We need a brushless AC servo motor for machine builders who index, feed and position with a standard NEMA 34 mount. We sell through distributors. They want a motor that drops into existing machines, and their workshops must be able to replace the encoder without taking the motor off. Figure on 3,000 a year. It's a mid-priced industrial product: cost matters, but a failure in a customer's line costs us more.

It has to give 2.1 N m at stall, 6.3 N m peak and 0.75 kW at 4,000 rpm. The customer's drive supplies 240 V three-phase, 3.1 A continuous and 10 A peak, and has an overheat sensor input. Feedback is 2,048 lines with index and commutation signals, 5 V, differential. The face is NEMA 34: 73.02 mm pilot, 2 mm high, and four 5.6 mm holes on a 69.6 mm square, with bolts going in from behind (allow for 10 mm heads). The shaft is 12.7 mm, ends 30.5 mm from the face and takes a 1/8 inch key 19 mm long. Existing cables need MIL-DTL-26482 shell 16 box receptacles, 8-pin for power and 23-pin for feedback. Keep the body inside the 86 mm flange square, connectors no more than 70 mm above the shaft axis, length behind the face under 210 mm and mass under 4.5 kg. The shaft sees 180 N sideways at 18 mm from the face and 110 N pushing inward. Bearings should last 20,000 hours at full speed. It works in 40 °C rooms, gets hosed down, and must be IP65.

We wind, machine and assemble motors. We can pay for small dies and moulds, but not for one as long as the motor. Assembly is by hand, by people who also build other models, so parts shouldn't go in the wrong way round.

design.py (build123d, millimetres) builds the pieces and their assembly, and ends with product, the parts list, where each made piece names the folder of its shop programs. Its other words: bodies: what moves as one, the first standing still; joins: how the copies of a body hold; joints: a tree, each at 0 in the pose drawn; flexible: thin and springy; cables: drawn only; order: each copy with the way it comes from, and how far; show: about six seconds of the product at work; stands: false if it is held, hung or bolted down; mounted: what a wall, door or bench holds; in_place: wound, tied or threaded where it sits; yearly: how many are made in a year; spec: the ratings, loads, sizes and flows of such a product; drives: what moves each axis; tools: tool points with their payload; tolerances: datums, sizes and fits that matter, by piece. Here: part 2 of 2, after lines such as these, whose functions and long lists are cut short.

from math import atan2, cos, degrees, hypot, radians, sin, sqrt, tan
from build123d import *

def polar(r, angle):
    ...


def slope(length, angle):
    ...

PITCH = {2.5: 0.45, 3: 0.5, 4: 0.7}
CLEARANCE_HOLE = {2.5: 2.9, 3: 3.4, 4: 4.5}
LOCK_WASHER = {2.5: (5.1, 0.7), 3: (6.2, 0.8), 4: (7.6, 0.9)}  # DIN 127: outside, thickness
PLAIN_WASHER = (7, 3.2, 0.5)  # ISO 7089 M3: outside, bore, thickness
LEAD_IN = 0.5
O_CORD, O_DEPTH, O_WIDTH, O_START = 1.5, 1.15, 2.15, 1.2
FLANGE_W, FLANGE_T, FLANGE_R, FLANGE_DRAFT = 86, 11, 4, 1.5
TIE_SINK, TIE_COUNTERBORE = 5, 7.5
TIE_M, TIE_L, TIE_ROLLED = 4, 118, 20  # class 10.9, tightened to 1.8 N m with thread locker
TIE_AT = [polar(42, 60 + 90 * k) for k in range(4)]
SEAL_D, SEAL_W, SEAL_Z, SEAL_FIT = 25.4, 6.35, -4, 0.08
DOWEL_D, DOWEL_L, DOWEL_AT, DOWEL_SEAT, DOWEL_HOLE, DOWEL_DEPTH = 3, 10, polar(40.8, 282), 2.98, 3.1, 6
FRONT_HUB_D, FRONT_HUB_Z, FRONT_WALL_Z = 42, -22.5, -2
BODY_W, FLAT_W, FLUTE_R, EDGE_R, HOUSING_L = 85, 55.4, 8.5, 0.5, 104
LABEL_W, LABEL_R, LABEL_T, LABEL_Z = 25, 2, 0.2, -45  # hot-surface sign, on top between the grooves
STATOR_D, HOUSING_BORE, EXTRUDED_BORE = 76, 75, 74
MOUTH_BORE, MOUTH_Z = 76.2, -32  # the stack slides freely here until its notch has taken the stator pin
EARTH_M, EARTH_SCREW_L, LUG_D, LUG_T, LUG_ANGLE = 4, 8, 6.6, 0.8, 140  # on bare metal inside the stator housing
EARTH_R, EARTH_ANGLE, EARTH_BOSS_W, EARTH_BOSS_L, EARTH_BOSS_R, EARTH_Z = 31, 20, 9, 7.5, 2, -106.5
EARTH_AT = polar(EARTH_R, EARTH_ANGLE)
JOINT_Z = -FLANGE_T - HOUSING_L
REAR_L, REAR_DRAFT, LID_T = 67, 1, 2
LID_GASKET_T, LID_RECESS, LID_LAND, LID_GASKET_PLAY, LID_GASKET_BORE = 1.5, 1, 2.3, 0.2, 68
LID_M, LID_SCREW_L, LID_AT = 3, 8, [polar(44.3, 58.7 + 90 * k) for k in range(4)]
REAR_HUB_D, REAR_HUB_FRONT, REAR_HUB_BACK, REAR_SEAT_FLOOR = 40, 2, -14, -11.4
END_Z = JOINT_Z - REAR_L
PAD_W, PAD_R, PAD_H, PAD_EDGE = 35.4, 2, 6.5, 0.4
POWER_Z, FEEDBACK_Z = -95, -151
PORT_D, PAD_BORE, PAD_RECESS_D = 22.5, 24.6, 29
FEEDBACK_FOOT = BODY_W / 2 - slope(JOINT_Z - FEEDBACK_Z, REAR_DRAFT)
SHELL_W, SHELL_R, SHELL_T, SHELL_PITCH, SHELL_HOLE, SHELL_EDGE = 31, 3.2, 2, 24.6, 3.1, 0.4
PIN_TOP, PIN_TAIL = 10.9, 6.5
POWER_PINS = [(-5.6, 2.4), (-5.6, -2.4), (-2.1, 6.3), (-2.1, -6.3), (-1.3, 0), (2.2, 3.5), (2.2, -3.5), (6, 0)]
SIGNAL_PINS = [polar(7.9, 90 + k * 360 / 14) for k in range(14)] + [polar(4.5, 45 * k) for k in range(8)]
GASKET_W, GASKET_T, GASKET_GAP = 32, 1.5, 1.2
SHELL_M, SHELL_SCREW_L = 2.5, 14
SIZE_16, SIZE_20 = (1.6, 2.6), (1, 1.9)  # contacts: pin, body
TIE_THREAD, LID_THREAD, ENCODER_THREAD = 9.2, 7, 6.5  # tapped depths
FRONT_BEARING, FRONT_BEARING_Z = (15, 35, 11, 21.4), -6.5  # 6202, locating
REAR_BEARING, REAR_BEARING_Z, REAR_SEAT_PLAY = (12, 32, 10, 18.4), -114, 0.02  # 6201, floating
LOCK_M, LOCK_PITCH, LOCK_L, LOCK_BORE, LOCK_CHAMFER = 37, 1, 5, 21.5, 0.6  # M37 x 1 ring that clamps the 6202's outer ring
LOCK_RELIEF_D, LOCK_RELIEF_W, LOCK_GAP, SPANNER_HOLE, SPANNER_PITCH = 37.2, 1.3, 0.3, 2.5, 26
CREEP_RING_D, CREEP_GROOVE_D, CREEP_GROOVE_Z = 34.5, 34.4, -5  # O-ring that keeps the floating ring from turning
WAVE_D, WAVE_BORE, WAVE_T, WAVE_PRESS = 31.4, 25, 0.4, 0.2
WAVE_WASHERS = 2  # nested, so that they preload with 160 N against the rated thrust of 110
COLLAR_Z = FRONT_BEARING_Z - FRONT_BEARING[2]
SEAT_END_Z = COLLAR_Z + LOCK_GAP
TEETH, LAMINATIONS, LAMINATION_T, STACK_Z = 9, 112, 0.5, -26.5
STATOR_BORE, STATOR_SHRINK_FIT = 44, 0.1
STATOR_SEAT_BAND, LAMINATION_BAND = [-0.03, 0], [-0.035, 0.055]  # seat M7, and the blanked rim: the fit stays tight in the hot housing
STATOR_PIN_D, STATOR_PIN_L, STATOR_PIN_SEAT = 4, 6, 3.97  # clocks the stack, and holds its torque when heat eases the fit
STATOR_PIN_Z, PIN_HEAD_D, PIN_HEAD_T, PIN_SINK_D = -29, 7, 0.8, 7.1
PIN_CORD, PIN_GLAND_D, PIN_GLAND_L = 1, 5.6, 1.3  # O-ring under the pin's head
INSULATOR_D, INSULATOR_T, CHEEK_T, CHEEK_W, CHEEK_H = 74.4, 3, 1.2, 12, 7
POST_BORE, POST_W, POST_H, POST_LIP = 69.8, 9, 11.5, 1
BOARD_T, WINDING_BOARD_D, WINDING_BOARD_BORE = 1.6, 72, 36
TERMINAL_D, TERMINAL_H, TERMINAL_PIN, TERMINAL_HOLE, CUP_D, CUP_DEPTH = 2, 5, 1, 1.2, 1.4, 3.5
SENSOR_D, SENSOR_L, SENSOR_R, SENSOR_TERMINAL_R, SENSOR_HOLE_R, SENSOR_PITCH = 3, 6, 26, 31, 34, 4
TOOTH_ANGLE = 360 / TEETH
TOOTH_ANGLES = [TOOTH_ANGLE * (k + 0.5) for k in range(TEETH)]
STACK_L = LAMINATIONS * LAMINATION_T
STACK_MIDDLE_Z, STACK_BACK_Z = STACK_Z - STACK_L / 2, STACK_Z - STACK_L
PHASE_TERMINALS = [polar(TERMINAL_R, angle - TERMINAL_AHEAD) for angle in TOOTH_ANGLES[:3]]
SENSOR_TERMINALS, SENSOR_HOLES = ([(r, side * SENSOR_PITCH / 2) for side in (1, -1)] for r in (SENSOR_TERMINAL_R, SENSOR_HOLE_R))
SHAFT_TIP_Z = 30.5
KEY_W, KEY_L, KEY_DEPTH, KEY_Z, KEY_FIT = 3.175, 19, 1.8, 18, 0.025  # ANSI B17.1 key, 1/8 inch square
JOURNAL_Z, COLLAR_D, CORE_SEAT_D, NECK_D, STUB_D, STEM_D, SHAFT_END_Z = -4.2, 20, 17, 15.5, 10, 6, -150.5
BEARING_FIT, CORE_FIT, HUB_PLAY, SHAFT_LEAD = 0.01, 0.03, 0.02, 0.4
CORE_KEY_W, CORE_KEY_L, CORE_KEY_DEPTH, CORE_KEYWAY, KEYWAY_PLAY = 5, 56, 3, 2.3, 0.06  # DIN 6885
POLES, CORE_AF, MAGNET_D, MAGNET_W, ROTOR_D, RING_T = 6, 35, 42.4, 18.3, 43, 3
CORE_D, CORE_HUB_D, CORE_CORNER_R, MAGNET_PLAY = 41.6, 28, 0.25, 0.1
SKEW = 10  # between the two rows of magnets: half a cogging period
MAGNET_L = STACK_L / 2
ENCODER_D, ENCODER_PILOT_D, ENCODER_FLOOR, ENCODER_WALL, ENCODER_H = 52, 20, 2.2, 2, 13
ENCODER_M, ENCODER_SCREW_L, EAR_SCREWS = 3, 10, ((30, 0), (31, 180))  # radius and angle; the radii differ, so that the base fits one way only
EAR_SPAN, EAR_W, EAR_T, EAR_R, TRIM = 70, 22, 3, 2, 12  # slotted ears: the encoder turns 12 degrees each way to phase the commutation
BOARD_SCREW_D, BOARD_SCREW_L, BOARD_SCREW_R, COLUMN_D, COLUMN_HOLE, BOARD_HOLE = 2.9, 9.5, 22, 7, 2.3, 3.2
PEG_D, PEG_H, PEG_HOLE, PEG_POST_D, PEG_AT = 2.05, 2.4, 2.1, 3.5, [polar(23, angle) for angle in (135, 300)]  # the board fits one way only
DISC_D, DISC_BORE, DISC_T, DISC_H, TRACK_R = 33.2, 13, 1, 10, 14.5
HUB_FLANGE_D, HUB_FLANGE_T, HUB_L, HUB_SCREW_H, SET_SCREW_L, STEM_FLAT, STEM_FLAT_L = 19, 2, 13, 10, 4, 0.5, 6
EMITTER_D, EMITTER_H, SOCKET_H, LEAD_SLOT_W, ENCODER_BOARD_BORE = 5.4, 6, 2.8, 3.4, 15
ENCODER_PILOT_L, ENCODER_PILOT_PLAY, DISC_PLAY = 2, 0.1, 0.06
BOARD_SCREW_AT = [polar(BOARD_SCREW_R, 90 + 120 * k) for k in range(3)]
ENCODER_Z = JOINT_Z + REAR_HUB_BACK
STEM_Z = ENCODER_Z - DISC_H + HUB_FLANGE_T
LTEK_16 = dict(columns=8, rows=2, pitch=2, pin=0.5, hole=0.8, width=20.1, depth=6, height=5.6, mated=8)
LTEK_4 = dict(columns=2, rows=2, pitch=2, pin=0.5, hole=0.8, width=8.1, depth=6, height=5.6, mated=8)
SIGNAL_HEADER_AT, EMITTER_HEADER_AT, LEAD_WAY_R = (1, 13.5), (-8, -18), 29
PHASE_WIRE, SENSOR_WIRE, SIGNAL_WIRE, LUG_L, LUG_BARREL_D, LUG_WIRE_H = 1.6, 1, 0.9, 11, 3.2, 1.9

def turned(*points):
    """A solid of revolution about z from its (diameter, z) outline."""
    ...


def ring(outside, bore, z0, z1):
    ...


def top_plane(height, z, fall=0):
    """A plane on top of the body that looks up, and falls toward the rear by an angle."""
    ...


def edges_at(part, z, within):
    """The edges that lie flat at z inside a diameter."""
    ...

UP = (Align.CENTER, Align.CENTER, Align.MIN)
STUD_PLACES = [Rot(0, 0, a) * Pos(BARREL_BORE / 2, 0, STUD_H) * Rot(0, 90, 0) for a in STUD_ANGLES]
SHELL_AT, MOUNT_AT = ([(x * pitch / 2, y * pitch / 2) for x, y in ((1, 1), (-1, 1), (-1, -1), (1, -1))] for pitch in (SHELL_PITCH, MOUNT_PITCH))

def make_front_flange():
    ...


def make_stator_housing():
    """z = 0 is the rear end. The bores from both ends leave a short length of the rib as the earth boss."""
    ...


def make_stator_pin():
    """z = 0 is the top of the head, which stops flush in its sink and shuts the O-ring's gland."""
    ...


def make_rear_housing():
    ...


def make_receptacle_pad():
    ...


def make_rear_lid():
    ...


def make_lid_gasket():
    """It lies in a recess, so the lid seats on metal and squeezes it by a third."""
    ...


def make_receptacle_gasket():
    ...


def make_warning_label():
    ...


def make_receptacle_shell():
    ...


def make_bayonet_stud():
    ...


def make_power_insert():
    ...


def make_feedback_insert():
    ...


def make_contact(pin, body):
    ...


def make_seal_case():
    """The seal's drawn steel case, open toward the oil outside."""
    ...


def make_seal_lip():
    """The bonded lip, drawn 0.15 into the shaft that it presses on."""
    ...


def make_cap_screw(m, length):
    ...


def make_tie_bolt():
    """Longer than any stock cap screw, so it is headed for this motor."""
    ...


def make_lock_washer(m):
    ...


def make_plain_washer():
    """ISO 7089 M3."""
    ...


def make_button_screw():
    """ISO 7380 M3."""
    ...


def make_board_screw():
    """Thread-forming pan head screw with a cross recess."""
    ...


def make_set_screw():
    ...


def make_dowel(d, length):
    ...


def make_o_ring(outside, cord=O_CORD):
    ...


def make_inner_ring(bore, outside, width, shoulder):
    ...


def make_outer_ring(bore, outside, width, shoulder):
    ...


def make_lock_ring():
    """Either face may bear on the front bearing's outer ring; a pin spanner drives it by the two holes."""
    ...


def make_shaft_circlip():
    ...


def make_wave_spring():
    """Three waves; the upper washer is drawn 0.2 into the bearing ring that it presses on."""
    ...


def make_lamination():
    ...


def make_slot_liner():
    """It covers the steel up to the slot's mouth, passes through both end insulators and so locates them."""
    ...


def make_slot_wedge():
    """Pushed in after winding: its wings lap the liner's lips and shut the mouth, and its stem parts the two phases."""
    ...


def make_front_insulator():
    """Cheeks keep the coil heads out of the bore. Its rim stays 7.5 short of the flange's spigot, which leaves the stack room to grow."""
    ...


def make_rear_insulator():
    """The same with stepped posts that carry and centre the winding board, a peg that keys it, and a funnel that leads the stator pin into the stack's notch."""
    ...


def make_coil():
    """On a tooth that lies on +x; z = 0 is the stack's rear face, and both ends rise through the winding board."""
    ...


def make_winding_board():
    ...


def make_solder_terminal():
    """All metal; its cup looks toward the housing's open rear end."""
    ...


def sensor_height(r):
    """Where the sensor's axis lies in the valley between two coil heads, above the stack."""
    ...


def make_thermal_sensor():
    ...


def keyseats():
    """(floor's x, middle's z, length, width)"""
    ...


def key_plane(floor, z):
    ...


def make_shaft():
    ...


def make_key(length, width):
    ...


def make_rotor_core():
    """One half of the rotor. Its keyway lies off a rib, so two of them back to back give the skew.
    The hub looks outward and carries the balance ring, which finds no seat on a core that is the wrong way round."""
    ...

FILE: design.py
def make_magnet():
    """Flat underneath and crowned, for a sinusoidal field."""
    with BuildPart() as magnet:
        with BuildSketch() as section:
            Circle(MAGNET_D / 2)
            with Locations((0, CORE_AF / 2)):
                Rectangle(MAGNET_W, MAGNET_D, align=(Align.CENTER, Align.MIN), mode=Mode.INTERSECT)
            chamfer(section.vertices().group_by(Axis.Y)[0], CORE_CORNER_R)
        extrude(amount=MAGNET_L)
    return magnet.part


def make_rotor_band():
    """Wound over the magnets and both balance rings."""
    with BuildPart() as band:
        add(ring(ROTOR_D, MAGNET_D, 0, STACK_L + 2 * RING_T))
    return band.part


def make_balance_ring():
    with BuildPart() as balance:
        Cylinder(MAGNET_D / 2, RING_T, align=UP)
        Hole(CORE_HUB_D / 2)
        chamfer(balance.edges().filter_by(GeomType.CIRCLE), SHAFT_LEAD)
    return balance.part


# ---------------------------------------------------------------- encoder and wiring

def make_encoder_base():
    """Base, emitter and board turn as one on the pilot until the two screws in the ears are tightened."""
    lean, inside = 2 * slope(ENCODER_H, 1), ENCODER_D - 2 * ENCODER_WALL
    pilot = ENCODER_PILOT_D - ENCODER_PILOT_PLAY
    with BuildPart() as base:
        add(turned((pilot - 4, -ENCODER_PILOT_L), (pilot - 2 * LEAD_IN, -ENCODER_PILOT_L), (pilot, LEAD_IN - ENCODER_PILOT_L), (pilot, 0), (ENCODER_D, 0),
                   (ENCODER_D - lean, ENCODER_H), (inside, ENCODER_H), (inside - lean, ENCODER_FLOOR), (pilot - 3.8, ENCODER_FLOOR)))
        fillet(edges_at(base, ENCODER_FLOOR, ENCODER_D), ENCODER_WALL / 2)
        with BuildSketch(Plane.XY.offset(ENCODER_FLOOR)):
            with Locations(BOARD_SCREW_AT):
                Circle(COLUMN_D / 2)
            with Locations(PEG_AT):
                Circle(PEG_POST_D / 2)
        extrude(amount=ENCODER_H - ENCODER_FLOOR, taper=1)
        with Locations(BOARD_SCREW_AT):
            add(turned((0, 0), (COLUMN_HOLE - 0.1, 0), (COLUMN_HOLE + 0.15, ENCODER_H), (0, ENCODER_H)), mode=Mode.SUBTRACT)
        with Locations([(x, y, ENCODER_H) for x, y in PEG_AT]):
            add(turned((0, 0), (PEG_D, 0), (PEG_D, PEG_H - LEAD_IN), (PEG_D - LEAD_IN, PEG_H), (0, PEG_H)))
        with BuildSketch() as ears:
            Circle(EAR_SPAN / 2)
            Rectangle(2 * EAR_SPAN, EAR_W, mode=Mode.INTERSECT)
            fillet([v for v in ears.vertices() if abs(v.Y) > EAR_R], EAR_R)
            Circle(ENCODER_D / 2 - ENCODER_WALL / 2, mode=Mode.SUBTRACT)
            for r, angle in EAR_SCREWS:
                with BuildLine(mode=Mode.PRIVATE):
                    swing = CenterArc((0, 0), r, angle - TRIM, 2 * TRIM)
                SlotArc(swing, CLEARANCE_HOLE[ENCODER_M], mode=Mode.SUBTRACT)
        extrude(amount=EAR_T)
        # The emitter's socket, and a slot for its leads
        with Locations((0, -TRACK_R, ENCODER_FLOOR)):
            add(ring(EMITTER_D + 3, EMITTER_D + 0.1, 0, SOCKET_H))
        with BuildSketch(Plane.XZ.offset(TRACK_R)):
            with Locations((0, ENCODER_FLOOR)):
                Trapezoid(LEAD_SLOT_W, ENCODER_H, 91.5, align=(Align.CENTER, Align.MIN))
        extrude(amount=ENCODER_D / 2, mode=Mode.SUBTRACT)
    return base.part


def make_emitter():
    with BuildPart() as emitter:
        Cylinder(EMITTER_D / 2, EMITTER_H, align=UP)
        fillet(emitter.edges().sort_by(Axis.Z)[-1], 1.8)
    return emitter.part


def make_disc_hub():
    hub_d = DISC_BORE - DISC_PLAY
    with BuildPart() as hub:
        Cylinder(HUB_FLANGE_D / 2, HUB_FLANGE_T, align=UP)
        Cylinder(hub_d / 2, HUB_L, align=UP)
        Hole(STEM_D / 2)
        chamfer(edges_at(hub, 0, HUB_FLANGE_D + 1) + edges_at(hub, HUB_L, HUB_FLANGE_D), SHAFT_LEAD)
        with Locations(top_plane(DISC_BORE / 2, HUB_SCREW_H)):
            Hole(ENCODER_M / 2, DISC_BORE / 2)
    return hub.part


def make_code_disc():
    with BuildPart() as disc:
        Cylinder(DISC_D / 2, DISC_T, align=UP)
        Hole(DISC_BORE / 2)
        chamfer(edges_at(disc, 0, DISC_BORE + 1), SHAFT_LEAD)
    return disc.part


ENCODER_HEADERS = {"Signal": (LTEK_16, SIGNAL_HEADER_AT), "Emitter": (LTEK_4, EMITTER_HEADER_AT)}


def header_pins(columns, rows, pitch, **_):
    """Pin places in the order of their numbers. The last place has neither pin nor hole, so a header goes into the board one way only."""
    return [((c - (columns - 1) / 2) * pitch, (r - (rows - 1) / 2) * pitch) for r in range(rows) for c in range(columns)][:-1]


def make_encoder_board():
    with BuildPart() as board:
        with BuildSketch():
            Circle(ENCODER_D / 2)
            Circle(ENCODER_BOARD_BORE / 2, mode=Mode.SUBTRACT)
            with Locations(BOARD_SCREW_AT):
                Circle(BOARD_HOLE / 2, mode=Mode.SUBTRACT)
            with Locations(PEG_AT):
                Circle(PEG_HOLE / 2, mode=Mode.SUBTRACT)
            for kind, place in ENCODER_HEADERS.values():
                with Locations(place), Locations(header_pins(**kind)):
                    Circle(kind["hole"] / 2, mode=Mode.SUBTRACT)
        extrude(amount=BOARD_T)
    return board.part


def plug_body(width, depth, mated, **_):
    """A plug with its polarising rib, as it stands in its header."""
    wall, floor = 0.5, 2
    with BuildPart() as plug:
        with BuildSketch(Plane.XY.offset(floor)):
            Rectangle(width - 2 * wall, depth - 2 * wall)
            Rectangle(width / 3, depth / 2, align=(Align.CENTER, Align.MIN))
        extrude(amount=mated - floor)
    return plug.part


def make_plug(kind):
    body = plug_body(**kind)
    with BuildPart() as plug:
        add(body)
        chamfer(plug.faces().sort_by(Axis.Z)[0].edges(), 0.2)
        with Locations((0, 0, kind["mated"] - 1)):
            Box(kind["width"], kind["depth"], 1, align=UP)
    return plug.part


def make_header(kind):
    pocket = plug_body(**kind)
    with BuildPart() as header:
        Box(kind["width"], kind["depth"], kind["height"], align=UP)
        add(pocket, mode=Mode.SUBTRACT)
        with BuildSketch():
            with Locations(header_pins(**kind)):
                Circle(kind["pin"] / 2)
        extrude(amount=-BOARD_T - 1)
    return header.part


def make_earth_lug():
    with BuildPart() as lug:
        with BuildSketch():
            Circle(LUG_D / 2)
            Rectangle(LUG_L, LUG_BARREL_D, align=(Align.MIN, Align.CENTER))
            Circle(EARTH_M / 2 + 0.15, mode=Mode.SUBTRACT)
        extrude(amount=LUG_T)
        with Locations((LUG_L - 2.5, 0, LUG_WIRE_H)):
            Cylinder(LUG_BARREL_D / 2, 5, rotation=(0, 90, 0))
    return lug.part


# ---------------------------------------------------------------- places

AXIS_H = FLANGE_W / 2


def fore(z, angle=0):
    """On the axis at a station, looking toward the shaft's tip."""
    return Plane((z, 0, AXIS_H), x_dir=(0, 1, 0), z_dir=(1, 0, 0)).location * Rot(0, 0, angle)


def aft(z, angle=0):
    """On the axis at a station, looking toward the lid."""
    return fore(z) * Rot(0, 180, 0) * Rot(0, 0, angle)


PADS = [Pos(POWER_Z, 0, AXIS_H + BODY_W / 2), Pos(FEEDBACK_Z, 0, AXIS_H + FEEDBACK_FOOT) * Rot(0, -REAR_DRAFT, 0)]
POWER, FEEDBACK = [pad * Pos(0, 0, PAD_H + GASKET_GAP) for pad in PADS]
WINDING_BOARD = aft(STACK_BACK_Z - POST_H)
ENCODER_BOARD = aft(ENCODER_Z - ENCODER_H)
EAR_SEATS = [aft(ENCODER_Z) * Pos(*polar(*screw), EAR_T) for screw in EAR_SCREWS]
STATOR_PIN = fore(0) * key_plane(BODY_W / 2, STATOR_PIN_Z).location
HEADER = {name: ENCODER_BOARD * Pos(*place, BOARD_T) for name, (_, place) in ENCODER_HEADERS.items()}
SENSOR_TILT = degrees(atan2(sensor_height(SENSOR_R + 1) - sensor_height(SENSOR_R - 1), 2))
SENSOR = aft(STACK_BACK_Z) * Pos(SENSOR_R, 0, sensor_height(SENSOR_R)) * Rot(0, -SENSOR_TILT, 0)
EMITTER = aft(ENCODER_Z) * Pos(0, -TRACK_R, ENCODER_FLOOR)
LUG = fore(EARTH_Z) * Pos(*EARTH_AT) * Rot(0, 0, LUG_ANGLE) * Rot(180, 0, 0)
ROWS = [fore(STACK_MIDDLE_Z) * Rot(flip, 0, 0) * Rot(0, 0, -SKEW / 2) for flip in (0, 180)]
POLE_PLACES = [row * Rot(0, 0, k * 360 / POLES) for row in ROWS for k in range(POLES)]
OUTPUT_KEY, CORE_KEY = [fore(0) * key_plane(floor, z).location for floor, z, _, _ in keyseats()]
LID_Z = END_Z - LID_T


# ---------------------------------------------------------------- wires

def spot(place, x, y, z):
    return (place * Pos(x, y, z)).position


def wire(d, colour, *corners):
    """A lead along straight runs, bent to a little over three diameters at each corner."""
    ways = [(b - a).normalized() for a, b in zip(corners, corners[1:])]
    points = [(corners[0], ways[0])]
    for corner, before, after in zip(corners[1:], ways, ways[1:]):
        back = slope(3.3 * d, before.get_angle(after) / 2)
        points += [(corner - before * back, before), (corner + after * back, after)]
    points.append((corners[-1], ways[-1]))
    return {"d": d, "finish": f"{colour} plastic", "through": [["frame", [round(v, 2) for v in p], [round(v, 3) for v in way]] for p, way in points]}


def power_wires():
    """The power receptacle's pigtail: down through the port and round to the cups on the winding board, clear of the rear bearing's way in."""
    # Wire, colour, contact, its straight length there, and the corners over the board from the cup on
    routes = [(PHASE_WIRE, "brown", 3, 4, 12.5, [(20, 19, 11), (9, 30, 7)]),
              (PHASE_WIRE, "black", 1, 4, 12.2, [(8, 27, 12.2)]),
              (PHASE_WIRE, "blue", 0, 4, 12.2, [(0, 29, 12.2)]),
              (SENSOR_WIRE, "white", 6, 3, 10.8, [(25, 20, 7), (9, 33.5, 5), (8, 38, 0.6)]),
              (SENSOR_WIRE, "white", 7, 3, 13, [(27, 20, 8), (10.5, 34.2, 4.8), (9.3, 37.8, -0.6)])]
    wires = []
    for (x, y), (d, colour, contact, drop, rise, corners) in zip(PHASE_TERMINALS + SENSOR_TERMINALS, routes):
        pin = POWER_PINS[contact]
        wires.append(wire(d, colour, *[spot(WINDING_BOARD, *p) for p in [(x, y, BOARD_T + TERMINAL_H), (x, y, rise), *corners]],
                          spot(POWER, *pin, -PIN_TAIL - drop), spot(POWER, *pin, -PIN_TAIL)))
    return wires


def earth_wire():
    pin = POWER_PINS[2]
    return wire(PHASE_WIRE, "green", spot(LUG, LUG_L, 0, LUG_WIRE_H), spot(LUG, LUG_L + 6, 0, LUG_WIRE_H), spot(fore(EARTH_Z + 4), pin[1] + 1, 31, 0),
                spot(POWER, *pin, -PIN_TAIL - 4), spot(POWER, *pin, -PIN_TAIL))


def signal_wires():
    """Each row of the plug takes one supply lead and one lead of each channel; the header's last column is its key."""
    pins, top, columns, wires = header_pins(**LTEK_16), LTEK_16["mated"], LTEK_16["columns"], []
    half = columns - 1
    contacts = sorted(SIGNAL_PINS)[:2 * half]
    colours = ("brown", "orange", "yellow", "blue", "grey", "white")
    for row, group, rise, supply in ((pins[columns:], contacts[half:], top + 4.5, "black"), (pins[:half], contacts[:half], top + 7, "red")):
        for (x, y), pin, colour in zip(row, sorted(group, key=lambda p: -p[1]), (supply, *colours)):
            header = HEADER["Signal"]
            wires.append(wire(SIGNAL_WIRE, colour, spot(header, x, y, top), spot(header, x, y, rise), spot(header, x, 7, rise),
                              spot(FEEDBACK, *pin, -14), spot(FEEDBACK, *pin, -PIN_TAIL)))
    return wires


def sensor_wires():
    """The thermal sensor's pair up to the winding board, and the emitter's pair through the base's slot."""
    wires, top, out = [], LTEK_4["mated"], (SENSOR_HOLE_R - SENSOR_R) / cos(radians(SENSOR_TILT))
    for x, y in SENSOR_HOLES:
        side = y * (SENSOR_WIRE + 0.1) / SENSOR_PITCH
        wires.append(wire(SENSOR_WIRE, "white", spot(SENSOR, SENSOR_L / 2, side, 0), spot(SENSOR, out, side, 0), spot(WINDING_BOARD, x, y, 0)))
    for (x, y), colour in zip(header_pins(**LTEK_4), ("red", "black")):
        side = 0.55 * x
        wires.append(wire(SIGNAL_WIRE, colour, spot(EMITTER, side, 0.1 - EMITTER_D / 2, 1.2), spot(EMITTER, side, TRACK_R - LEAD_WAY_R - 1.5, 1.2),
                          spot(ENCODER_BOARD, side - 7, -LEAD_WAY_R, BOARD_T + top + 4), spot(HEADER["Emitter"], x, y, top + 4), spot(HEADER["Emitter"], x, y, top)))
    return wires


if __name__ == "__main__":
    lamination, liner, wedge, coil = make_lamination(), make_slot_liner(), make_slot_wedge(), make_coil()
    rotor_core, magnet, balance_ring, dowel = make_rotor_core(), make_magnet(), make_balance_ring(), make_dowel(DOWEL_D, DOWEL_L)
    shell, stud, gasket, washer = make_receptacle_shell(), make_bayonet_stud(), make_receptacle_gasket(), make_lock_washer(SHELL_M)
    thick_contact, thin_contact, wave_spring = make_contact(*SIZE_16), make_contact(*SIZE_20), make_wave_spring()
    tie_bolt, encoder_screw, lid_screw = make_tie_bolt(), make_cap_screw(ENCODER_M, ENCODER_SCREW_L), make_button_screw()
    pad, pad_ring, shell_screw = make_receptacle_pad(), make_o_ring(PAD_RECESS_D), make_cap_screw(SHELL_M, SHELL_SCREW_L)
    terminal, board_screw, ear_washer, encoder_washer = make_solder_terminal(), make_board_screw(), make_plain_washer(), make_lock_washer(ENCODER_M)
    assembly = Compound(children=[
        fore(0) * make_front_flange(),  # Front flange-1
        fore(JOINT_Z) * make_stator_housing(),  # Stator housing-1
        fore(JOINT_Z) * make_rear_housing(),  # Rear housing-1
        fore(END_Z + (LID_RECESS - LID_GASKET_T) / 2) * make_lid_gasket(),  # Lid gasket-1
        fore(LID_Z) * make_rear_lid(),  # Rear lid-1
        Pos(LABEL_Z, 0, AXIS_H + BODY_W / 2) * make_warning_label(),  # Warning label-1
        *[aft(LID_Z) * Pos(-x, y) * lid_screw for x, y in LID_AT],  # Lid screw
        *[fore(-TIE_SINK) * Pos(x, y) * tie_bolt for x, y in TIE_AT],  # Tie bolt
        *[fore(z - DOWEL_L / 2) * Pos(*DOWEL_AT) * dowel for z in (-FLANGE_T, JOINT_Z)],  # Dowel
        fore(-FLANGE_T - O_START - O_WIDTH / 2) * make_o_ring(MOUTH_BORE),  # Front O-ring-1
        fore(JOINT_Z + O_START + O_WIDTH / 2) * make_o_ring(HOUSING_BORE),  # Rear O-ring-1
        fore(JOINT_Z + CREEP_GROOVE_Z + O_WIDTH / 2) * make_o_ring(CREEP_RING_D),  # Bearing O-ring-1
        fore(SEAL_Z) * make_seal_case(),  # Shaft seal case-1
        fore(SEAL_Z) * make_seal_lip(),  # Shaft seal lip-1
        fore(COLLAR_Z) * make_outer_ring(*FRONT_BEARING),  # Front bearing outer ring-1
        fore(COLLAR_Z) * make_inner_ring(*FRONT_BEARING),  # Front bearing inner ring-1
        aft(REAR_BEARING_Z) * make_outer_ring(*REAR_BEARING),  # Rear bearing outer ring-1
        aft(REAR_BEARING_Z) * make_inner_ring(*REAR_BEARING),  # Rear bearing inner ring-1
        aft(COLLAR_Z) * make_lock_ring(),  # Bearing lock ring-1
        fore(FRONT_BEARING_Z) * make_shaft_circlip(),  # Shaft circlip-1
        *[fore(JOINT_Z + REAR_SEAT_FLOOR + k * WAVE_T) * wave_spring for k in range(WAVE_WASHERS)],  # Wave spring
        *[aft(STACK_BACK_Z + (k + 1) * LAMINATION_T) * lamination for k in range(LAMINATIONS)],  # Stator lamination
        STATOR_PIN * make_stator_pin(),  # Stator pin-1
        STATOR_PIN * Pos(0, 0, -PIN_HEAD_T - PIN_GLAND_L / 2) * make_o_ring(STATOR_PIN_D + 2 * PIN_CORD, PIN_CORD),  # Pin O-ring-1
        *[aft(STACK_Z + INSULATOR_T, k * TOOTH_ANGLE) * liner for k in range(TEETH)],  # Slot liner
        *[aft(STACK_Z + INSULATOR_T, k * TOOTH_ANGLE) * wedge for k in range(TEETH)],  # Slot wedge
        aft(STACK_BACK_Z) * make_rear_insulator(),  # Rear insulator-1
        fore(STACK_Z, 180) * make_front_insulator(),  # Front insulator-1
        *[aft(STACK_BACK_Z, angle) * coil for angle in TOOTH_ANGLES],  # Stator coil
        SENSOR * make_thermal_sensor(),  # Thermal sensor-1
        WINDING_BOARD * make_winding_board(),  # Winding board-1
        *[WINDING_BOARD * Pos(x, y, BOARD_T) * terminal for x, y in PHASE_TERMINALS + SENSOR_TERMINALS],  # Solder terminal
        fore(0) * make_shaft(),  # Shaft-1
        OUTPUT_KEY * make_key(KEY_L, KEY_W),  # Output key-1
        CORE_KEY * make_key(CORE_KEY_L, CORE_KEY_W),  # Core key-1
        *[row * rotor_core for row in ROWS],  # Rotor core
        *[fore(z) * balance_ring for z in (STACK_Z, STACK_BACK_Z - RING_T)],  # Balance ring
        *[place * magnet for place in POLE_PLACES],  # Rotor magnet
        fore(STACK_BACK_Z - RING_T) * make_rotor_band(),  # Rotor band-1
        aft(ENCODER_Z) * make_encoder_base(),  # Encoder base-1
        EMITTER * make_emitter(),  # Emitter-1
        aft(STEM_Z) * make_disc_hub(),  # Disc hub-1
        aft(ENCODER_Z - DISC_H) * make_code_disc(),  # Code disc-1
        aft(STEM_Z) * top_plane(STEM_D / 2 - STEM_FLAT + SET_SCREW_L, HUB_SCREW_H).location * make_set_screw(),  # Set screw-1
        ENCODER_BOARD * make_encoder_board(),  # Encoder board-1
        *[ENCODER_BOARD * Pos(x, y, BOARD_T) * board_screw for x, y in BOARD_SCREW_AT],  # Board screw
        *[place * ear_washer for place in EAR_SEATS],  # Ear washer
        *[place * Pos(0, 0, PLAIN_WASHER[2]) * encoder_washer for place in EAR_SEATS],  # Encoder washer
        *[place * Pos(0, 0, PLAIN_WASHER[2] + LOCK_WASHER[ENCODER_M][1]) * encoder_screw for place in EAR_SEATS],  # Encoder screw
        HEADER["Signal"] * make_header(LTEK_16),  # Signal header-1
        HEADER["Signal"] * make_plug(LTEK_16),  # Signal plug-1
        HEADER["Emitter"] * make_header(LTEK_4),  # Lead header-1
        HEADER["Emitter"] * make_plug(LTEK_4),  # Lead plug-1
        LUG * make_earth_lug(),  # Earth lug-1
        LUG * Pos(0, 0, LUG_T) * make_lock_washer(EARTH_M),  # Earth washer-1
        LUG * Pos(0, 0, LUG_T + LOCK_WASHER[EARTH_M][1]) * make_cap_screw(EARTH_M, EARTH_SCREW_L),  # Earth screw-1
        *[place * pad for place in PADS],  # Receptacle pad
        *[place * Pos(0, 0, O_DEPTH / 2) * pad_ring for place in PADS],  # Pad O-ring
        *[place * Pos(0, 0, -(GASKET_GAP + GASKET_T) / 2) * gasket for place in (POWER, FEEDBACK)],  # Receptacle gasket
        POWER * shell,  # Power receptacle-1
        POWER * make_power_insert(),  # Power insert-1
        *[POWER * place * stud for place in STUD_PLACES],  # Power stud
        *[POWER * Pos(x, y) * thick_contact for x, y in POWER_PINS],  # Power contact
        FEEDBACK * shell,  # Feedback receptacle-1
        FEEDBACK * make_feedback_insert(),  # Feedback insert-1
        *[FEEDBACK * place * stud for place in STUD_PLACES],  # Feedback stud
        FEEDBACK * thick_contact,  # Centre contact-1
        *[FEEDBACK * Pos(x, y) * thin_contact for x, y in SIGNAL_PINS],  # Signal contact
        *[place * Pos(x, y, SHELL_T) * washer for place in (POWER, FEEDBACK) for x, y in SHELL_AT],  # Lock washer
        *[place * Pos(x, y, SHELL_T + LOCK_WASHER[SHELL_M][1]) * shell_screw for place in (POWER, FEEDBACK) for x, y in SHELL_AT],  # Receptacle screw
    ])


def copies(name, last, first=1):
    return [f"{name}-{k}" for k in range(first, last + 1)]


def put(names, way, travel):
    return {"put": [names] if isinstance(names, str) else names, "from": way, "travel": travel}


FRONT, REAR, ABOVE, FAR_SIDE = [1, 0, 0], [-1, 0, 0], [0, 0, 1], [0, 1, 0]
ASLANT = [-sin(radians(REAR_DRAFT)), 0, cos(radians(REAR_DRAFT))]
PAINT, OLIVE = "#17181a gloss paint", "#5d5a3e paint"
POWER_UNIT = "PT02E-16-8P receptacle, MIL-DTL-26482, 13 A 600 V"
FEEDBACK_UNIT = "PT02E-16-23P receptacle, MIL-DTL-26482, 7.5 A"
SEAL_UNIT = "radial shaft seal 12.7 x 25.4 x 6.35, steel case and FKM lip"  # the lip runs without oil on the hot shaft
STACK, COILS, MAGNETS = copies("Stator lamination", LAMINATIONS), copies("Stator coil", TEETH), copies("Rotor magnet", 2 * POLES)
CORES, RINGS = copies("Rotor core", 2), copies("Balance ring", 2)
LINERS, WEDGES, TERMINALS = copies("Slot liner", TEETH), copies("Slot wedge", TEETH), copies("Solder terminal", len(PHASE_TERMINALS + SENSOR_TERMINALS))
GRIPPED = STACK[:round((MOUTH_Z - STACK_BACK_Z) / LAMINATION_T)]

product = {
    "name": "Brushless AC servo motor, NEMA 34, 0.75 kW",
    "yearly": 3000,

    "pieces": {
        "Front flange": {"folder": "front_flange", "material": "aluminium A380", "finish": PAINT,  # mounting face and pilot are masked and stay bare
                         "threads": [{"male": False, "d": LOCK_M, "pitch": LOCK_PITCH, "from": [0, 0, FRONT_HUB_Z], "to": [0, 0, SEAT_END_Z - LOCK_RELIEF_W]}]},
        "Bearing lock ring": {"folder": "lock_ring", "material": "free-cutting steel 11SMnPb30", "finish": "blackened steel",
                              "threads": [{"male": True, "d": LOCK_M, "pitch": LOCK_PITCH, "from": [0, 0, LOCK_L], "to": [0, 0, 0]}]},
        "Stator pin": {"folder": "stator_pin", "material": "stainless steel 303", "finish": "stainless steel"},
        "Stator housing": {"folder": "stator_housing", "material": "aluminium 6063-T6", "finish": PAINT},
        "Rear housing": {"folder": "rear_housing", "material": "aluminium A380", "finish": PAINT,
                         "threads": [{"male": False, "d": TIE_M, "pitch": PITCH[TIE_M], "from": [x, y, 0], "to": [x, y, -TIE_THREAD]} for x, y in TIE_AT]},
        "Receptacle pad": {"folder": "receptacle_pad", "material": "aluminium 6063-T6", "finish": PAINT},
        "Rear lid": {"folder": "rear_lid", "material": "aluminium 5052-H32", "finish": PAINT},
        "Tie bolt": {"folder": "tie_bolt", "material": "bolt steel 23MnB4", "finish": "zinc steel",
                     "threads": [{"male": True, "d": TIE_M, "pitch": PITCH[TIE_M], "from": [0, 0, TIE_ROLLED - TIE_L], "to": [0, 0, -TIE_L]}]},
        "Lid gasket": {"folder": "lid_gasket", "material": "foam", "finish": "black rubber"},  # closed-cell silicone sponge
        "Receptacle gasket": {"folder": "receptacle_gasket", "material": "rubber NBR", "finish": "black rubber"},
        "Stator lamination": {"folder": "lamination", "material": "electrical steel M400-50A", "finish": "steel"},  # fully annealed, and insulated by its bonding varnish
        "Slot liner": {"folder": "slot_liner", "material": "PPSU", "finish": "#e8d9a8 plastic"},
        "Slot wedge": {"folder": "slot_wedge", "material": "PPSU", "finish": "#c9a45c plastic"},
        "Rear insulator": {"folder": "rear_insulator", "material": "PPS-GF40", "finish": "#e4dcc4 plastic"},
        "Front insulator": {"folder": "front_insulator", "material": "PPS-GF40", "finish": "#e4dcc4 plastic"},
        "Winding board": {"folder": "winding_board", "material": "FR4", "finish": "green"},  # high-Tg laminate, for 150 C in service
        "Shaft": {"folder": "shaft", "material": "alloy steel 42CrMo4", "finish": "steel"},
        "Rotor core": {"folder": "rotor_core", "material": "sintered steel", "finish": "steel"},
        "Balance ring": {"folder": "balance_ring", "material": "brass C360", "finish": "brass"},
        "Encoder base": {"folder": "encoder_base", "material": "PBT-GF30 V0", "finish": "black plastic"},
        "Disc hub": {"folder": "disc_hub", "material": "brass C360", "finish": "brass"},
        "Encoder board": {"folder": "encoder_board", "material": "FR4", "finish": "green"},
        "Stator coil": {"bought": "enamelled copper magnet wire 0.63 mm, class H, 54 turns", "material": "copper", "finish": "copper", "grams": 23.5},
        "Rotor magnet": {"bought": "NdFeB N38SH loaf magnet 28 x 18.3 x 3.7, 150 C", "finish": "nickel", "grams": 11.6},
        "Rotor band": {"bought": "resin-impregnated glass banding tape 0.3 mm", "finish": "#c9b873 plastic", "grams": 4},
        "Thermal sensor": {"bought": "PTC thermistor DIN 44081, 130 C, sleeved for 2.5 kV, with PTFE leads", "finish": "blue plastic", "grams": 0.1},
        "Front bearing outer ring": {"bought": "BEARING 6202"},  # both bearings are 2Z C3, greased for life
        "Front bearing inner ring": {"bought": "BEARING 6202"},
        "Rear bearing outer ring": {"bought": "BEARING 6201"},
        "Rear bearing inner ring": {"bought": "BEARING 6201"},
        "Shaft circlip": {"bought": "circlip DIN 471 15 x 1", "material": "spring steel", "finish": "blackened steel", "grams": 0.7, "flexible": True},
        "Wave spring": {"bought": "wave washer 31.4 x 25 x 0.4, 3 high free, 80 N at 2 mm", "material": "spring steel", "finish": "blackened steel", "grams": 0.9, "flexible": True},
        "Shaft seal case": {"bought": SEAL_UNIT, "material": "steel DC01", "finish": "#1f5f58 paint", "grams": 5},
        "Shaft seal lip": {"bought": SEAL_UNIT, "material": "rubber FKM", "finish": "black rubber", "grams": 1},
        "Front O-ring": {"bought": "ORING 73x1.5"},
        "Rear O-ring": {"bought": "ORING 72x1.5"},
        "Bearing O-ring": {"bought": "ORING 31.5x1.5"},
        "Pad O-ring": {"bought": "ORING 26x1.5"},
        "Pin O-ring": {"bought": "ORING 4x1", "material": "rubber FKM"},
        "Output key": {"bought": "parallel key ANSI B17.1 3.175 x 3.175 x 19", "material": "steel C45", "finish": "steel", "grams": 1.4},
        "Core key": {"bought": "parallel key DIN 6885 A 5 x 5 x 56", "material": "steel C45", "finish": "steel", "grams": 10.8},
        "Dowel": {"bought": "ISO2338 3x10"},
        "Lid screw": {"bought": "ISO7380 M3x8", "finish": "stainless steel"},  # with thread locker
        "Encoder screw": {"bought": "ISO4762 M3x10"},
        "Ear washer": {"bought": "ISO7089 M3"},
        "Board screw": {"bought": "TAPPING 2.9x9.5"},
        "Set screw": {"bought": "ISO4026 M3x4"},  # with thread locker
        "Earth screw": {"bought": "ISO4762 M4x8"},
        "Receptacle screw": {"bought": "ISO4762 M2.5x14", "finish": "stainless steel"},
        "Lock washer": {"bought": "split lock washer DIN 127 for M2.5", "material": "stainless steel 304", "finish": "stainless steel", "grams": 0.08},
        "Encoder washer": {"bought": "split lock washer DIN 127 for M3", "material": "stainless steel 304", "finish": "stainless steel", "grams": 0.13},
        "Earth washer": {"bought": "split lock washer DIN 127 for M4", "material": "stainless steel 304", "finish": "stainless steel", "grams": 0.2},
        "Emitter": {"bought": "infrared encoder LED 850 nm 20 mA, 125 C, with lens and leads", "finish": "nickel", "grams": 0.4},
        "Code disc": {"bought": "glass code disc 33.2 x 13 x 1, 2048 lines, index and 6-pole tracks", "material": "glass", "finish": "clear", "grams": 1.8},
        "Solder terminal": {"bought": "solder cup terminal pin for 0.75 mm2 wire, 1 mm tail, tinned brass", "material": "brass C360", "finish": "tin", "grams": 0.1},
        "Signal header": {"bought": "Harwin Datamate L-Tek header, 2 x 8, pin 16 left out as a key, 3 A, 125 C", "material": "PPS-GF40", "finish": "black plastic", "grams": 0.9},
        "Signal plug": {"bought": "Harwin Datamate L-Tek crimp plug, 2 x 8, 3 A, 125 C", "material": "PPS-GF40", "finish": "black plastic", "grams": 1},
        "Lead header": {"bought": "Harwin Datamate L-Tek header, 2 x 2, pin 4 left out as a key, 3 A, 125 C", "material": "PPS-GF40", "finish": "black plastic", "grams": 0.3},
        "Lead plug": {"bought": "Harwin Datamate L-Tek crimp plug, 2 x 2, 3 A, 125 C", "material": "PPS-GF40", "finish": "black plastic", "grams": 0.3},
        "Earth lug": {"bought": "crimp ring terminal for M4, 0.75 mm2", "material": "copper", "finish": "tin", "grams": 0.8},
        "Warning label": {"bought": "hot-surface label ISO 7010 W017, 25 x 25, laminated polyester, 120 C", "finish": "#f2c200 plastic", "grams": 0.2},
        "Power receptacle": {"bought": POWER_UNIT, "material": "aluminium 6061-T6", "finish": OLIVE, "grams": 8},
        "Power insert": {"bought": POWER_UNIT, "finish": "#2a1a10 plastic", "grams": 3},
        "Power stud": {"bought": POWER_UNIT, "material": "stainless steel 303", "finish": "stainless steel", "grams": 0.06},
        "Power contact": {"bought": POWER_UNIT, "material": "brass C360", "finish": "gold", "grams": 0.55},
        "Feedback receptacle": {"bought": FEEDBACK_UNIT, "material": "aluminium 6061-T6", "finish": OLIVE, "grams": 8},
        "Feedback insert": {"bought": FEEDBACK_UNIT, "finish": "#2a1a10 plastic", "grams": 3},
        "Feedback stud": {"bought": FEEDBACK_UNIT, "material": "stainless steel 303", "finish": "stainless steel", "grams": 0.06},
        "Centre contact": {"bought": FEEDBACK_UNIT, "material": "brass C360", "finish": "gold", "grams": 0.55},
        "Signal contact": {"bought": FEEDBACK_UNIT, "material": "brass C360", "finish": "gold", "grams": 0.28},
    },
    "bodies": {
        "frame": ["Front flange-1"],
        "rotor": ["Shaft-1", "Output key-1", "Core key-1", *CORES, *RINGS, *MAGNETS, "Rotor band-1",
                  "Front bearing inner ring-1", "Rear bearing inner ring-1", "Shaft circlip-1", "Disc hub-1", "Code disc-1", "Set screw-1"],
    },
    "joins": [
        *[[a, b, "glue"] for a, b in zip(STACK, STACK[1:])],  # bonding varnish
        *[[name, "Stator housing-1", "press"] for name in GRIPPED],  # shrink fit
        *[[name, "Rear insulator-1", "tie"] for name in COILS],
        *[[a, b, "glue"] for a, b in [*zip(WEDGES, LINERS), *zip(LINERS, COILS)]],  # the winding's varnish
        *[[name, "Winding board-1", "solder"] for name in [*COILS, *TERMINALS]],
        *[[name, "Encoder board-1", "solder"] for name in ["Signal header-1", "Lead header-1"]],
        *[[f"{name} plug-1", f"{name} header-1", "press"] for name in ("Signal", "Lead")],  # held by their contacts and latches
        ["Thermal sensor-1", "Stator coil-1", "glue"],  # laced between two coil heads and varnished with them
        *[[name, "Stator housing-1", "press"] for name in [*copies("Dowel", 2), "Stator pin-1"]],
        ["Shaft seal case-1", "Front flange-1", "press"],
        ["Rear bearing outer ring-1", "Bearing O-ring-1", "press"],  # kept from turning, but free to slide with heat
        *[[name, "Shaft-1", "press"] for name in [*CORES, "Front bearing inner ring-1", "Rear bearing inner ring-1"]],
        ["Output key-1", "Shaft-1", "press"],  # a snug transition fit in a closed seat, where the driven hub keeps it
        *[[name, CORES[k // POLES], "glue"] for k, name in enumerate(MAGNETS)],  # heat-cured epoxy for 180 C
        *[[name, core, "press"] for name, core in zip(RINGS, CORES)],
        *[["Rotor band-1", name, "glue"] for name in [*MAGNETS, *RINGS]],  # the tape's own resin
        ["Code disc-1", "Disc hub-1", "glue"],  # centred under a microscope, with its index clocked to the set screw
        ["Emitter-1", "Encoder base-1", "glue"],
        ["Warning label-1", "Stator housing-1", "glue"],  # its own adhesive
    ],
    "joints": [{"name": "shaft", "type": "hinge", "on": "frame", "moves": "rotor", "at": [0, 0, AXIS_H], "axis": FRONT}],
    "drives": [{"joint": "shaft", "by": [STACK[LAMINATIONS // 4], MAGNETS[-1]], "rated": 2.1, "peak": 6.3, "speed": 24000, "brake": False}],
    "tools": [{"on": "Shaft-1", "at": [KEY_Z, 0, AXIS_H], "payload_kg": 18}],  # no payload is carried: this is the shaft's rated radial load
    # Rails, both from the servo drive in its own cabinet, which also holds the fuses, the current limit and the stop circuit:
    #   240 V three-phase, 3.1 A (10 A peak): power receptacle > three 0.75 mm2 PTFE leads, 600 V 200 C > solder terminals 1 to 3 > winding board > coils > star point
    #   protective earth: power receptacle > green lead > earth lug on the stator housing's boss > bare joint faces and tie bolts
    #   5 V, 0.2 A: feedback receptacle > signal plug, pins 1 and 9 > encoder board
    # Encoder: A, B, Z, U, V, W > two RS-422 drivers, -40 to 125 C > signal plug, pins 2 to 7 and 10 to 15 > feedback receptacle > the drive's encoder input
    # Emitter: encoder board > lead plug, pins 1 and 2
    # Thermal sensor: winding board > solder terminals 4 and 5 > two white PTFE leads > power receptacle > the drive's isolated overheat input
    "cables": [*power_wires(), earth_wire(), *signal_wires(), *sensor_wires()],
    "order": [
        {"group": "stator", "steps": [
            {"put": [STACK[0]]},
            *[put(name, FRONT, 2) for name in STACK[1:]],
            put(LINERS, FRONT, 65),
            put("Rear insulator-1", REAR, 10),
            put("Front insulator-1", FRONT, 10),
            {"put": COILS, "in_place": "wound"},
            put(WEDGES, FRONT, 72),
            put("Thermal sensor-1", REAR, 12),
            {"group": "winding board", "steps": [{"put": ["Winding board-1"]}, put(TERMINALS, REAR, 8)]},
            put("@winding board", REAR, 12)]},
        {"group": "rotor", "steps": [
            {"put": ["Shaft-1"]},
            put("Core key-1", FAR_SIDE, 10),
            *[put(name, REAR, 130) for name in CORES],
            put("Balance ring-1", FRONT, 62),
            put("Balance ring-2", REAR, 72),
            *[put(name, list(place.y_axis.direction), 10) for name, place in zip(MAGNETS, POLE_PLACES)],
            {"put": ["Rotor band-1"], "in_place": "wound"},
            put(["Rear bearing inner ring-1", "Rear bearing outer ring-1"], REAR, 40)]},
        {"group": "front end", "steps": [
            {"put": ["Front flange-1"]},
            put(["Front bearing outer ring-1", "Front bearing inner ring-1"], REAR, 20),
            put("Bearing lock ring-1", REAR, 10),  # to 15 N m, with thread locker
            put("Front O-ring-1", REAR, 15),
            put("@rotor", REAR, 60),
            put("Shaft circlip-1", FRONT, 42),
            put(["Shaft seal case-1", "Shaft seal lip-1"], FRONT, 40)]},
        {"group": "rear end", "steps": [
            {"put": ["Rear housing-1"]},
            *[put(name, FRONT, 20) for name in copies("Wave spring", WAVE_WASHERS)],
            put("Bearing O-ring-1", FRONT, 15),
            put("Rear O-ring-1", FRONT, 10)]},
        {"group": "disc", "steps": [{"put": ["Disc hub-1"]}, put("Code disc-1", REAR, 15)]},
        {"group": "encoder base", "steps": [{"put": ["Encoder base-1"]}, put("Emitter-1", REAR, 15)]},
        {"group": "encoder board", "steps": [{"put": ["Encoder board-1"]}, put(["Signal header-1", "Lead header-1"], REAR, 8)]},
        {"put": ["Stator housing-1"]},
        put("Pin O-ring-1", FAR_SIDE, 10),
        put("Stator pin-1", FAR_SIDE, 10),
        put("@stator", FRONT, 100),  # into the housing warmed to 160 C, with its notch running on the pin
        put("Dowel-1", FRONT, 10),
        put("Dowel-2", REAR, 10),
        put("Pad O-ring-1", ABOVE, 10),
        put("Receptacle pad-1", ABOVE, 10),
        put("Receptacle gasket-1", ABOVE, 10),
        put(["Power receptacle-1", "Power insert-1", *copies("Power stud", 3), *copies("Power contact", len(POWER_PINS))], ABOVE, 20),
        put(copies("Lock washer", 4), ABOVE, 15),
        put(copies("Receptacle screw", 4), ABOVE, 28),
        *[put(name, REAR, 20) for name in ("Earth lug-1", "Earth washer-1", "Earth screw-1")],  # the five other leads are soldered into their cups from this open end too
        put("@front end", FRONT, 150),
        put("@rear end", REAR, 45),  # shaft upright, so that the springs lie on their floor; no lead crosses this joint
        put(copies("Tie bolt", 4), FRONT, 130),
        put("@encoder base", REAR, 60),
        *[put(copies(name, 2), REAR, 62) for name in ("Ear washer", "Encoder washer", "Encoder screw")],  # tightened once U, V and W match the back EMF, before the lid goes on
        put("@disc", REAR, 50),
        put("Set screw-1", ABOVE, 50),
        put("@encoder board", REAR, 45),
        put(copies("Board screw", 3), REAR, 52),
        put("Pad O-ring-2", ASLANT, 10),
        put("Receptacle pad-2", ASLANT, 10),
        put("Receptacle gasket-2", ASLANT, 10),
        put(["Feedback receptacle-1", "Feedback insert-1", "Centre contact-1", *copies("Feedback stud", 3), *copies("Signal contact", len(SIGNAL_PINS))], ASLANT, 20),
        put(copies("Lock washer", 8, 5), ASLANT, 15),
        put(copies("Receptacle screw", 8, 5), ASLANT, 28),
        put(["Signal plug-1", "Lead plug-1"], REAR, 40),
        put("Lid gasket-1", REAR, 10),
        put("Rear lid-1", REAR, 10),
        put(copies("Lid screw", 4), REAR, 15),
        put("Warning label-1", ABOVE, 10),
        put("Output key-1", FAR_SIDE, 10),
    ],
    "show": [{"move": {"shaft": 90}, "seconds": 0.8}, {"move": {"shaft": 180}, "seconds": 0.8}, {"move": {"shaft": 0}, "seconds": 1.2},
             {"move": {"shaft": 1440}, "seconds": 3.2, "steady": True}],
    "tolerances": {
        "Stator housing": {"features": [{"at": [0, 0, STACK_MIDDLE_Z - JOINT_Z], "d": STATOR_D, "size": STATOR_SEAT_BAND}]},
        "Stator lamination": {"features": [{"at": [(STATOR_D + STATOR_SHRINK_FIT) / 2, 0, LAMINATION_T / 2], "size": LAMINATION_BAND}]},
    },
    "stands": False,
    "mounted": ["Front flange-1"],
    "spec": {
        "grams": 3760,
        "volts": 240, "watts": 750, "ip": 65,
        "mates": [["Front flange-1", "NEMA 34"]],
        "loads": [{"on": "Shaft-1", "newtons": 180, "way": [0, 0, -1], "at": [KEY_Z, 0, AXIS_H]},
                  {"on": "Shaft-1", "newtons": 110, "way": REAR, "at": [SHAFT_TIP_Z, 0, AXIS_H]},
                  {"joint": "shaft", "newton_metres": 6.3}],
    },
}
